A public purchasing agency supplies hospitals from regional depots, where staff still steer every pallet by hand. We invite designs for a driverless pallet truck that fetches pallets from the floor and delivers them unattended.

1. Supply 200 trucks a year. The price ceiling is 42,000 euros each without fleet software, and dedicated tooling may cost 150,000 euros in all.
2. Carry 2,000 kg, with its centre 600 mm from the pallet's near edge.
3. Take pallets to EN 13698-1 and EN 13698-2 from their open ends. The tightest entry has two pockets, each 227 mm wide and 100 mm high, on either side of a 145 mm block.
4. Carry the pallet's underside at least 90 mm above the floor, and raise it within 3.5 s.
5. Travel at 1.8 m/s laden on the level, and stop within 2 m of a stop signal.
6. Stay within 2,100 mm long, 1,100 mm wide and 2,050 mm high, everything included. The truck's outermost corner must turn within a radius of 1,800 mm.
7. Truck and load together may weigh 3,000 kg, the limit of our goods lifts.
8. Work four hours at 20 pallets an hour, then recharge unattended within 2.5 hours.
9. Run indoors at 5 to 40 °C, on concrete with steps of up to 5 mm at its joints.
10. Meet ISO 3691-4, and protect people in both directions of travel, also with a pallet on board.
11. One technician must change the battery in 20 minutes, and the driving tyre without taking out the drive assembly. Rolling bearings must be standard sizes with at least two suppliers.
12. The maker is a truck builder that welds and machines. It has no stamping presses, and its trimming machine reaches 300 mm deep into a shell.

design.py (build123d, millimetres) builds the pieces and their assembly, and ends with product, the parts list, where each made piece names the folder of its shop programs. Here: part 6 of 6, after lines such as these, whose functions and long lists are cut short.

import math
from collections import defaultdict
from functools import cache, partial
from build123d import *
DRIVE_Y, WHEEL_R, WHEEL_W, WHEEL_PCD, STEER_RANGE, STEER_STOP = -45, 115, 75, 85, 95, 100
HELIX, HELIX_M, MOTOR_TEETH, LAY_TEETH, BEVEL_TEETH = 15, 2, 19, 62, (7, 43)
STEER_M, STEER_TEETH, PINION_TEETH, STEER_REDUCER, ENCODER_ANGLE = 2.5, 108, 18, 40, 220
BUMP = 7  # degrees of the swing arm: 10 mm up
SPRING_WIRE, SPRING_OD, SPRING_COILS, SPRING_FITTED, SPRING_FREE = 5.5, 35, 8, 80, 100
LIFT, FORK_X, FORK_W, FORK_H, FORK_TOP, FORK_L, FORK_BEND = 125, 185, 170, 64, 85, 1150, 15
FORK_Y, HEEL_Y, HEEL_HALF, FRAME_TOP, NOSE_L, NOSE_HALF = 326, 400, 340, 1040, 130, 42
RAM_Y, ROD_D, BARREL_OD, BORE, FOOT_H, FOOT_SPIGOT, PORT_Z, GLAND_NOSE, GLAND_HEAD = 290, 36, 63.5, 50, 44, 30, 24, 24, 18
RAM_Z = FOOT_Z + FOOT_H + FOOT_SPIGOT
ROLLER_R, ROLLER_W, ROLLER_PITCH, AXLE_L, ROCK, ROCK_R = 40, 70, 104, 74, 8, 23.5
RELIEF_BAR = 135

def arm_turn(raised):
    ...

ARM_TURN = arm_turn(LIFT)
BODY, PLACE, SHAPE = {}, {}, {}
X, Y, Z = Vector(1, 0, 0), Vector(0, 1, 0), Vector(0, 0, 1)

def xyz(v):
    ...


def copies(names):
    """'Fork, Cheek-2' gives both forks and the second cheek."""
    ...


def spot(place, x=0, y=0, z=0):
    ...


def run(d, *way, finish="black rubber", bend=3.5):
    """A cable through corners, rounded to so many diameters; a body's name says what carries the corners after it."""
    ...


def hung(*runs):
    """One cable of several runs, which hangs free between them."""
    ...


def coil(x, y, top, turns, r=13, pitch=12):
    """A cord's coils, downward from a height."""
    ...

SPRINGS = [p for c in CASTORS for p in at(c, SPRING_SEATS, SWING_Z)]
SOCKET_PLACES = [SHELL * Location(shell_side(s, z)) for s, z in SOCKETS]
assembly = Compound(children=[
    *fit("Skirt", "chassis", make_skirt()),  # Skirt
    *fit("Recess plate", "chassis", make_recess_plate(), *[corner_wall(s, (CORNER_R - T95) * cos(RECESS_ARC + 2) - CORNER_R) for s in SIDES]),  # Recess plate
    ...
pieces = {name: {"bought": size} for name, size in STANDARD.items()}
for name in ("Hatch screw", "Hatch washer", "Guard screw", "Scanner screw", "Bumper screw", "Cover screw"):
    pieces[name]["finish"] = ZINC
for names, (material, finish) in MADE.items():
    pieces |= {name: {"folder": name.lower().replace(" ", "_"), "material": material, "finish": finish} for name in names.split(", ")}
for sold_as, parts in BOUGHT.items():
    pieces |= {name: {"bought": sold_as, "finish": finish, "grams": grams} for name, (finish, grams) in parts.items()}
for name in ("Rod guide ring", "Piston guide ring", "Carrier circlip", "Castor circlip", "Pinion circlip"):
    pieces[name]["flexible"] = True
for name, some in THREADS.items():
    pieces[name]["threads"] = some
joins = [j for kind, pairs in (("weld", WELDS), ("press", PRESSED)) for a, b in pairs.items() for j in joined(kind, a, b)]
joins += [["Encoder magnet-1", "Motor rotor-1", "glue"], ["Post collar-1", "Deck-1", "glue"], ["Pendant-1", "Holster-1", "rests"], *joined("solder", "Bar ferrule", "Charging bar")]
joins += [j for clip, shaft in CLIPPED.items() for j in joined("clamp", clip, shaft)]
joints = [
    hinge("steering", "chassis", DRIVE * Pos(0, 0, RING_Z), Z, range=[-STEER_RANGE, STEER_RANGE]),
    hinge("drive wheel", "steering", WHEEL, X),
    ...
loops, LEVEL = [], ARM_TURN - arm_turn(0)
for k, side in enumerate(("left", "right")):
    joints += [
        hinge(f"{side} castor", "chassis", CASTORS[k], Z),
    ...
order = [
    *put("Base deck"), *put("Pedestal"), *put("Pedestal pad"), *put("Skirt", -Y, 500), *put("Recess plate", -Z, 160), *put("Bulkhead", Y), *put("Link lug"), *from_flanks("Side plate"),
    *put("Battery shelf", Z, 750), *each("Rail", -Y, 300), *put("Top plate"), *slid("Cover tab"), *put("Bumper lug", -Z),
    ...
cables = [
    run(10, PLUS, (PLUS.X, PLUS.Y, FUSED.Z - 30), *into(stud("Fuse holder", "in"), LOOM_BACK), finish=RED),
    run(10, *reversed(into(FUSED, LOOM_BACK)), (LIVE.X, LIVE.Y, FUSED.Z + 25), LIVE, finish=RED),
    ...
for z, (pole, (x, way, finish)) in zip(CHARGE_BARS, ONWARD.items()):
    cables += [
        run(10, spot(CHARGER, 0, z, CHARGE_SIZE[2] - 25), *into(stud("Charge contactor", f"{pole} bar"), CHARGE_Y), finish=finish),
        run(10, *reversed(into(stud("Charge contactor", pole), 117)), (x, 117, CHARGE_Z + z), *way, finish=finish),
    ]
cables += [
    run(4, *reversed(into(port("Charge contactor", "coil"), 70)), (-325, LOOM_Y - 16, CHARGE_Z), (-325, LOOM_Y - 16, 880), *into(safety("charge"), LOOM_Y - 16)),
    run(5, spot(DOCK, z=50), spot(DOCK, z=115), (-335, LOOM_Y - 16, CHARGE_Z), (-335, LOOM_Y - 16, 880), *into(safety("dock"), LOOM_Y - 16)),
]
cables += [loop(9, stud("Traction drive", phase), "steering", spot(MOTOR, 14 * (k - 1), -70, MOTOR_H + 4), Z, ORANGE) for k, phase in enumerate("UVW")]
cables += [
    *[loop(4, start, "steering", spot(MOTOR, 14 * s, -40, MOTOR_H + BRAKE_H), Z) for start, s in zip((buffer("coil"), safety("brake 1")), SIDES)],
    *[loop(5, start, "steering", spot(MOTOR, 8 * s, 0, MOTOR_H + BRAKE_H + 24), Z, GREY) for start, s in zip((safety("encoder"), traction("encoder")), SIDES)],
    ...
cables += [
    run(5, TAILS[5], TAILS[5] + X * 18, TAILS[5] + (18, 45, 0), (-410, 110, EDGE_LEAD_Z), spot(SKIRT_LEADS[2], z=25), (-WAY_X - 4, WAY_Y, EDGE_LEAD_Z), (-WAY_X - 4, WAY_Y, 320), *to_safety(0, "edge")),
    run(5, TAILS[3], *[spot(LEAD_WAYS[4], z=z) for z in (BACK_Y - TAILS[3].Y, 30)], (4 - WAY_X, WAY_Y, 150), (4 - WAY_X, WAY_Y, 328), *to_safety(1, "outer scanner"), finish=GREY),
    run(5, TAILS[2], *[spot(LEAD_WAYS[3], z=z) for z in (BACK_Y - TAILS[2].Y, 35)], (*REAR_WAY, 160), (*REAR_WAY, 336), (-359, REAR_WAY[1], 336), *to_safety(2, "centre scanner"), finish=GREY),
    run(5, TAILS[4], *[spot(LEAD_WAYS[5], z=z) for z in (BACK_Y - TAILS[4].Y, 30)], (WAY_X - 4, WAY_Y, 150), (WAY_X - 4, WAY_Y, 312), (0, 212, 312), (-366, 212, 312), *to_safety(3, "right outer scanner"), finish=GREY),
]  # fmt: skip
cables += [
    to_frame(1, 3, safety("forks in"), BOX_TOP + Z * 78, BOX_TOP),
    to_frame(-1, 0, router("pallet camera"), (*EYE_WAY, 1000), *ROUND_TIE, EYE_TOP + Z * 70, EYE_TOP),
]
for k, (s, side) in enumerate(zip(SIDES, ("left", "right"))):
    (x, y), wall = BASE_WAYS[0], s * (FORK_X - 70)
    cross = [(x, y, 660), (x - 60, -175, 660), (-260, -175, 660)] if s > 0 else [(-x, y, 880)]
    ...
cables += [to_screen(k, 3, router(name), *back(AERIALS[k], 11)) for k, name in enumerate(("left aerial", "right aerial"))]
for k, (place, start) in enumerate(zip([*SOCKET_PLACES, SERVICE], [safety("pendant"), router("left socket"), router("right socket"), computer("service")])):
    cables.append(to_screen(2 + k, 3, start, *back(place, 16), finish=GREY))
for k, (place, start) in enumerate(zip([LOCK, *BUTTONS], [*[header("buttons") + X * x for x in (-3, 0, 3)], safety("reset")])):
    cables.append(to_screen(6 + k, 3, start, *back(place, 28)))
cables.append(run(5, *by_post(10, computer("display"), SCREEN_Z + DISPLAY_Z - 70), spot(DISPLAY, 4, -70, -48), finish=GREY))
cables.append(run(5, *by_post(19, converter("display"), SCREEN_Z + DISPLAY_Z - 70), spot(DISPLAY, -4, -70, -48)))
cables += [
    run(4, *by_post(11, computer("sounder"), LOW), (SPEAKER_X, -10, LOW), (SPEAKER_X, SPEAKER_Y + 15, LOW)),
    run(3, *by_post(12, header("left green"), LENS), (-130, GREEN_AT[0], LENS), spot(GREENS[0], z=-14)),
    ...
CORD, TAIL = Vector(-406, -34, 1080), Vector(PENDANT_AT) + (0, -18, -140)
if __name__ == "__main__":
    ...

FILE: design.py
    cables.append(hung(
        run(4, spot(SOCKET_PLACES[0], z=56), spot(SOCKET_PLACES[0], z=85), (-335, -50, 1305), (CORD.X + 8, -50, 1250), (CORD.X + 8, -55, 1130), bend=12),
        {"through": coil(*CORD, 36)},
        run(4, (CORD.X + 4, -5, 625), (TAIL.X, TAIL.Y, 615), TAIL, bend=5),
    ))  # fmt: skip

    def lift_to(raised):
        """The floor keeps the roller carriers level."""
        level = ARM_TURN - arm_turn(raised)
        return {"move": {"lift": raised - LIFT, "left carrier": level, "right carrier": level}, "seconds": 0.14, "steady": True}

    product = {
        "name": "Driverless pallet truck",
        "yearly": 200,
        "pieces": pieces,
        "bodies": {body: [c for c in BODY if BODY[c] == body] for body in dict.fromkeys(BODY.values())},
        "joins": joins,
        "joints": joints,
        "loops": loops,
        "stops": [
            *[{"joint": f"{side} suspension", "at": end, "between": [f"Castor arm-{k}", f"Castor fork-{k}"]} for side, k in (("left", 1), ("right", 2)) for end in (0, BUMP)],
            {"joint": "lift", "at": -LIFT, "between": ["Piston-1", "Cylinder foot-1"]},
            {"joint": "lift", "at": 0, "between": ["Piston-1", "Cylinder gland-1"]},
            *[{"joint": f"{side} carrier", "at": end, "between": [f"Rock pin-{2 * k - 1}", f"Roller arm-{k}"]} for side, k in (("left", 1), ("right", 2)) for end in (LEVEL - ROCK, ROCK)],
        ],
        "couples": [
            {"follows": "layshaft", "drive": "drive wheel", "ratio": -BEVEL_TEETH[1] / BEVEL_TEETH[0], "between": ["Bevel pinion-1", "Crown wheel-1"], "unit": True},
            {"follows": "rotor", "drive": "layshaft", "ratio": -LAY_TEETH / MOTOR_TEETH, "between": ["Motor pinion-1", "Helical wheel-1"]},
            *[{"follows": name.lower(), "drive": "steering", "ratio": -STEER_TEETH / PINION_TEETH, "between": [f"{name}-1", "Steering gear-1"]} for name in ("Steering pinion", "Encoder pinion")],
        ],
        "springs": [
            {"copy": copy, "from": [BODY[copy].replace("castor", "suspension"), xyz(spot(seat))], "to": [BODY[copy], xyz(spot(seat, z=SPRING_FITTED))]}
            for copy, seat in zip(copies("Suspension spring"), SPRINGS)
        ],
        # The drive wheel and the load rollers bear the truck, and the sprung castors steady it
        "rolls": {"along": xyz(-Y), "wheels": [[BODY[c], c] for c in copies("Drive tyre, Castor wheel, Load roller")], "driven_by": "drive wheel"},
        "drives": [
            {"joint": "drive wheel", "by": ["Drive motor-1", "Motor rotor-1"], "rated": 120, "peak": 300, "speed": 897, "brake": True},
            {"joint": "steering", "by": ["Steering motor-1", "Steering shaft-1"], "rated": 200, "peak": 400, "speed": 75},
            {"joint": "lift", "by": ["Cylinder barrel-1", "Piston-1"], "rated": 24500, "peak": 26500, "speed": 47, "brake": True},
        ],
        "tools": [{"on": "Fork-1", "at": [0, HEEL_Y + 600, FORK_TOP + LIFT], "payload_kg": 2000}],
        "carries": [{"on": ["Fork-1", "Fork-2"], "newtons": 19620}],
        "cables": cables,
        "order": order,
        "show": [
            *[lift_to(LIFT * k / 10) for k in range(9, -1, -1)],
            {"move": {"drive wheel": -400}, "seconds": 1.2},
            *[lift_to(LIFT * k / 10) for k in range(1, 11)],
            {"move": {"drive wheel": 0}, "seconds": 1.2},
            {"move": {"steering": STEER_RANGE}, "seconds": 1.2},
            {"move": {"steering": 0}, "seconds": 1},
        ],
        "spec": {
            "size": [930, 1875, 1830], "grams": 650000, "volts": 24, "watts": 4400, "loads": [{"in": "Cylinder barrel-1", "bar": 200}],  # a laden bump, behind the check valve
            "flows": [{"of": "oil", "bar": RELIEF_BAR, "in": xyz(spot(PLACE["Hose fitting-1"], z=40)), "out": [0, RAM_Y, RAM_Z + LIFT / 2], "bore": 6}],
        },
    }
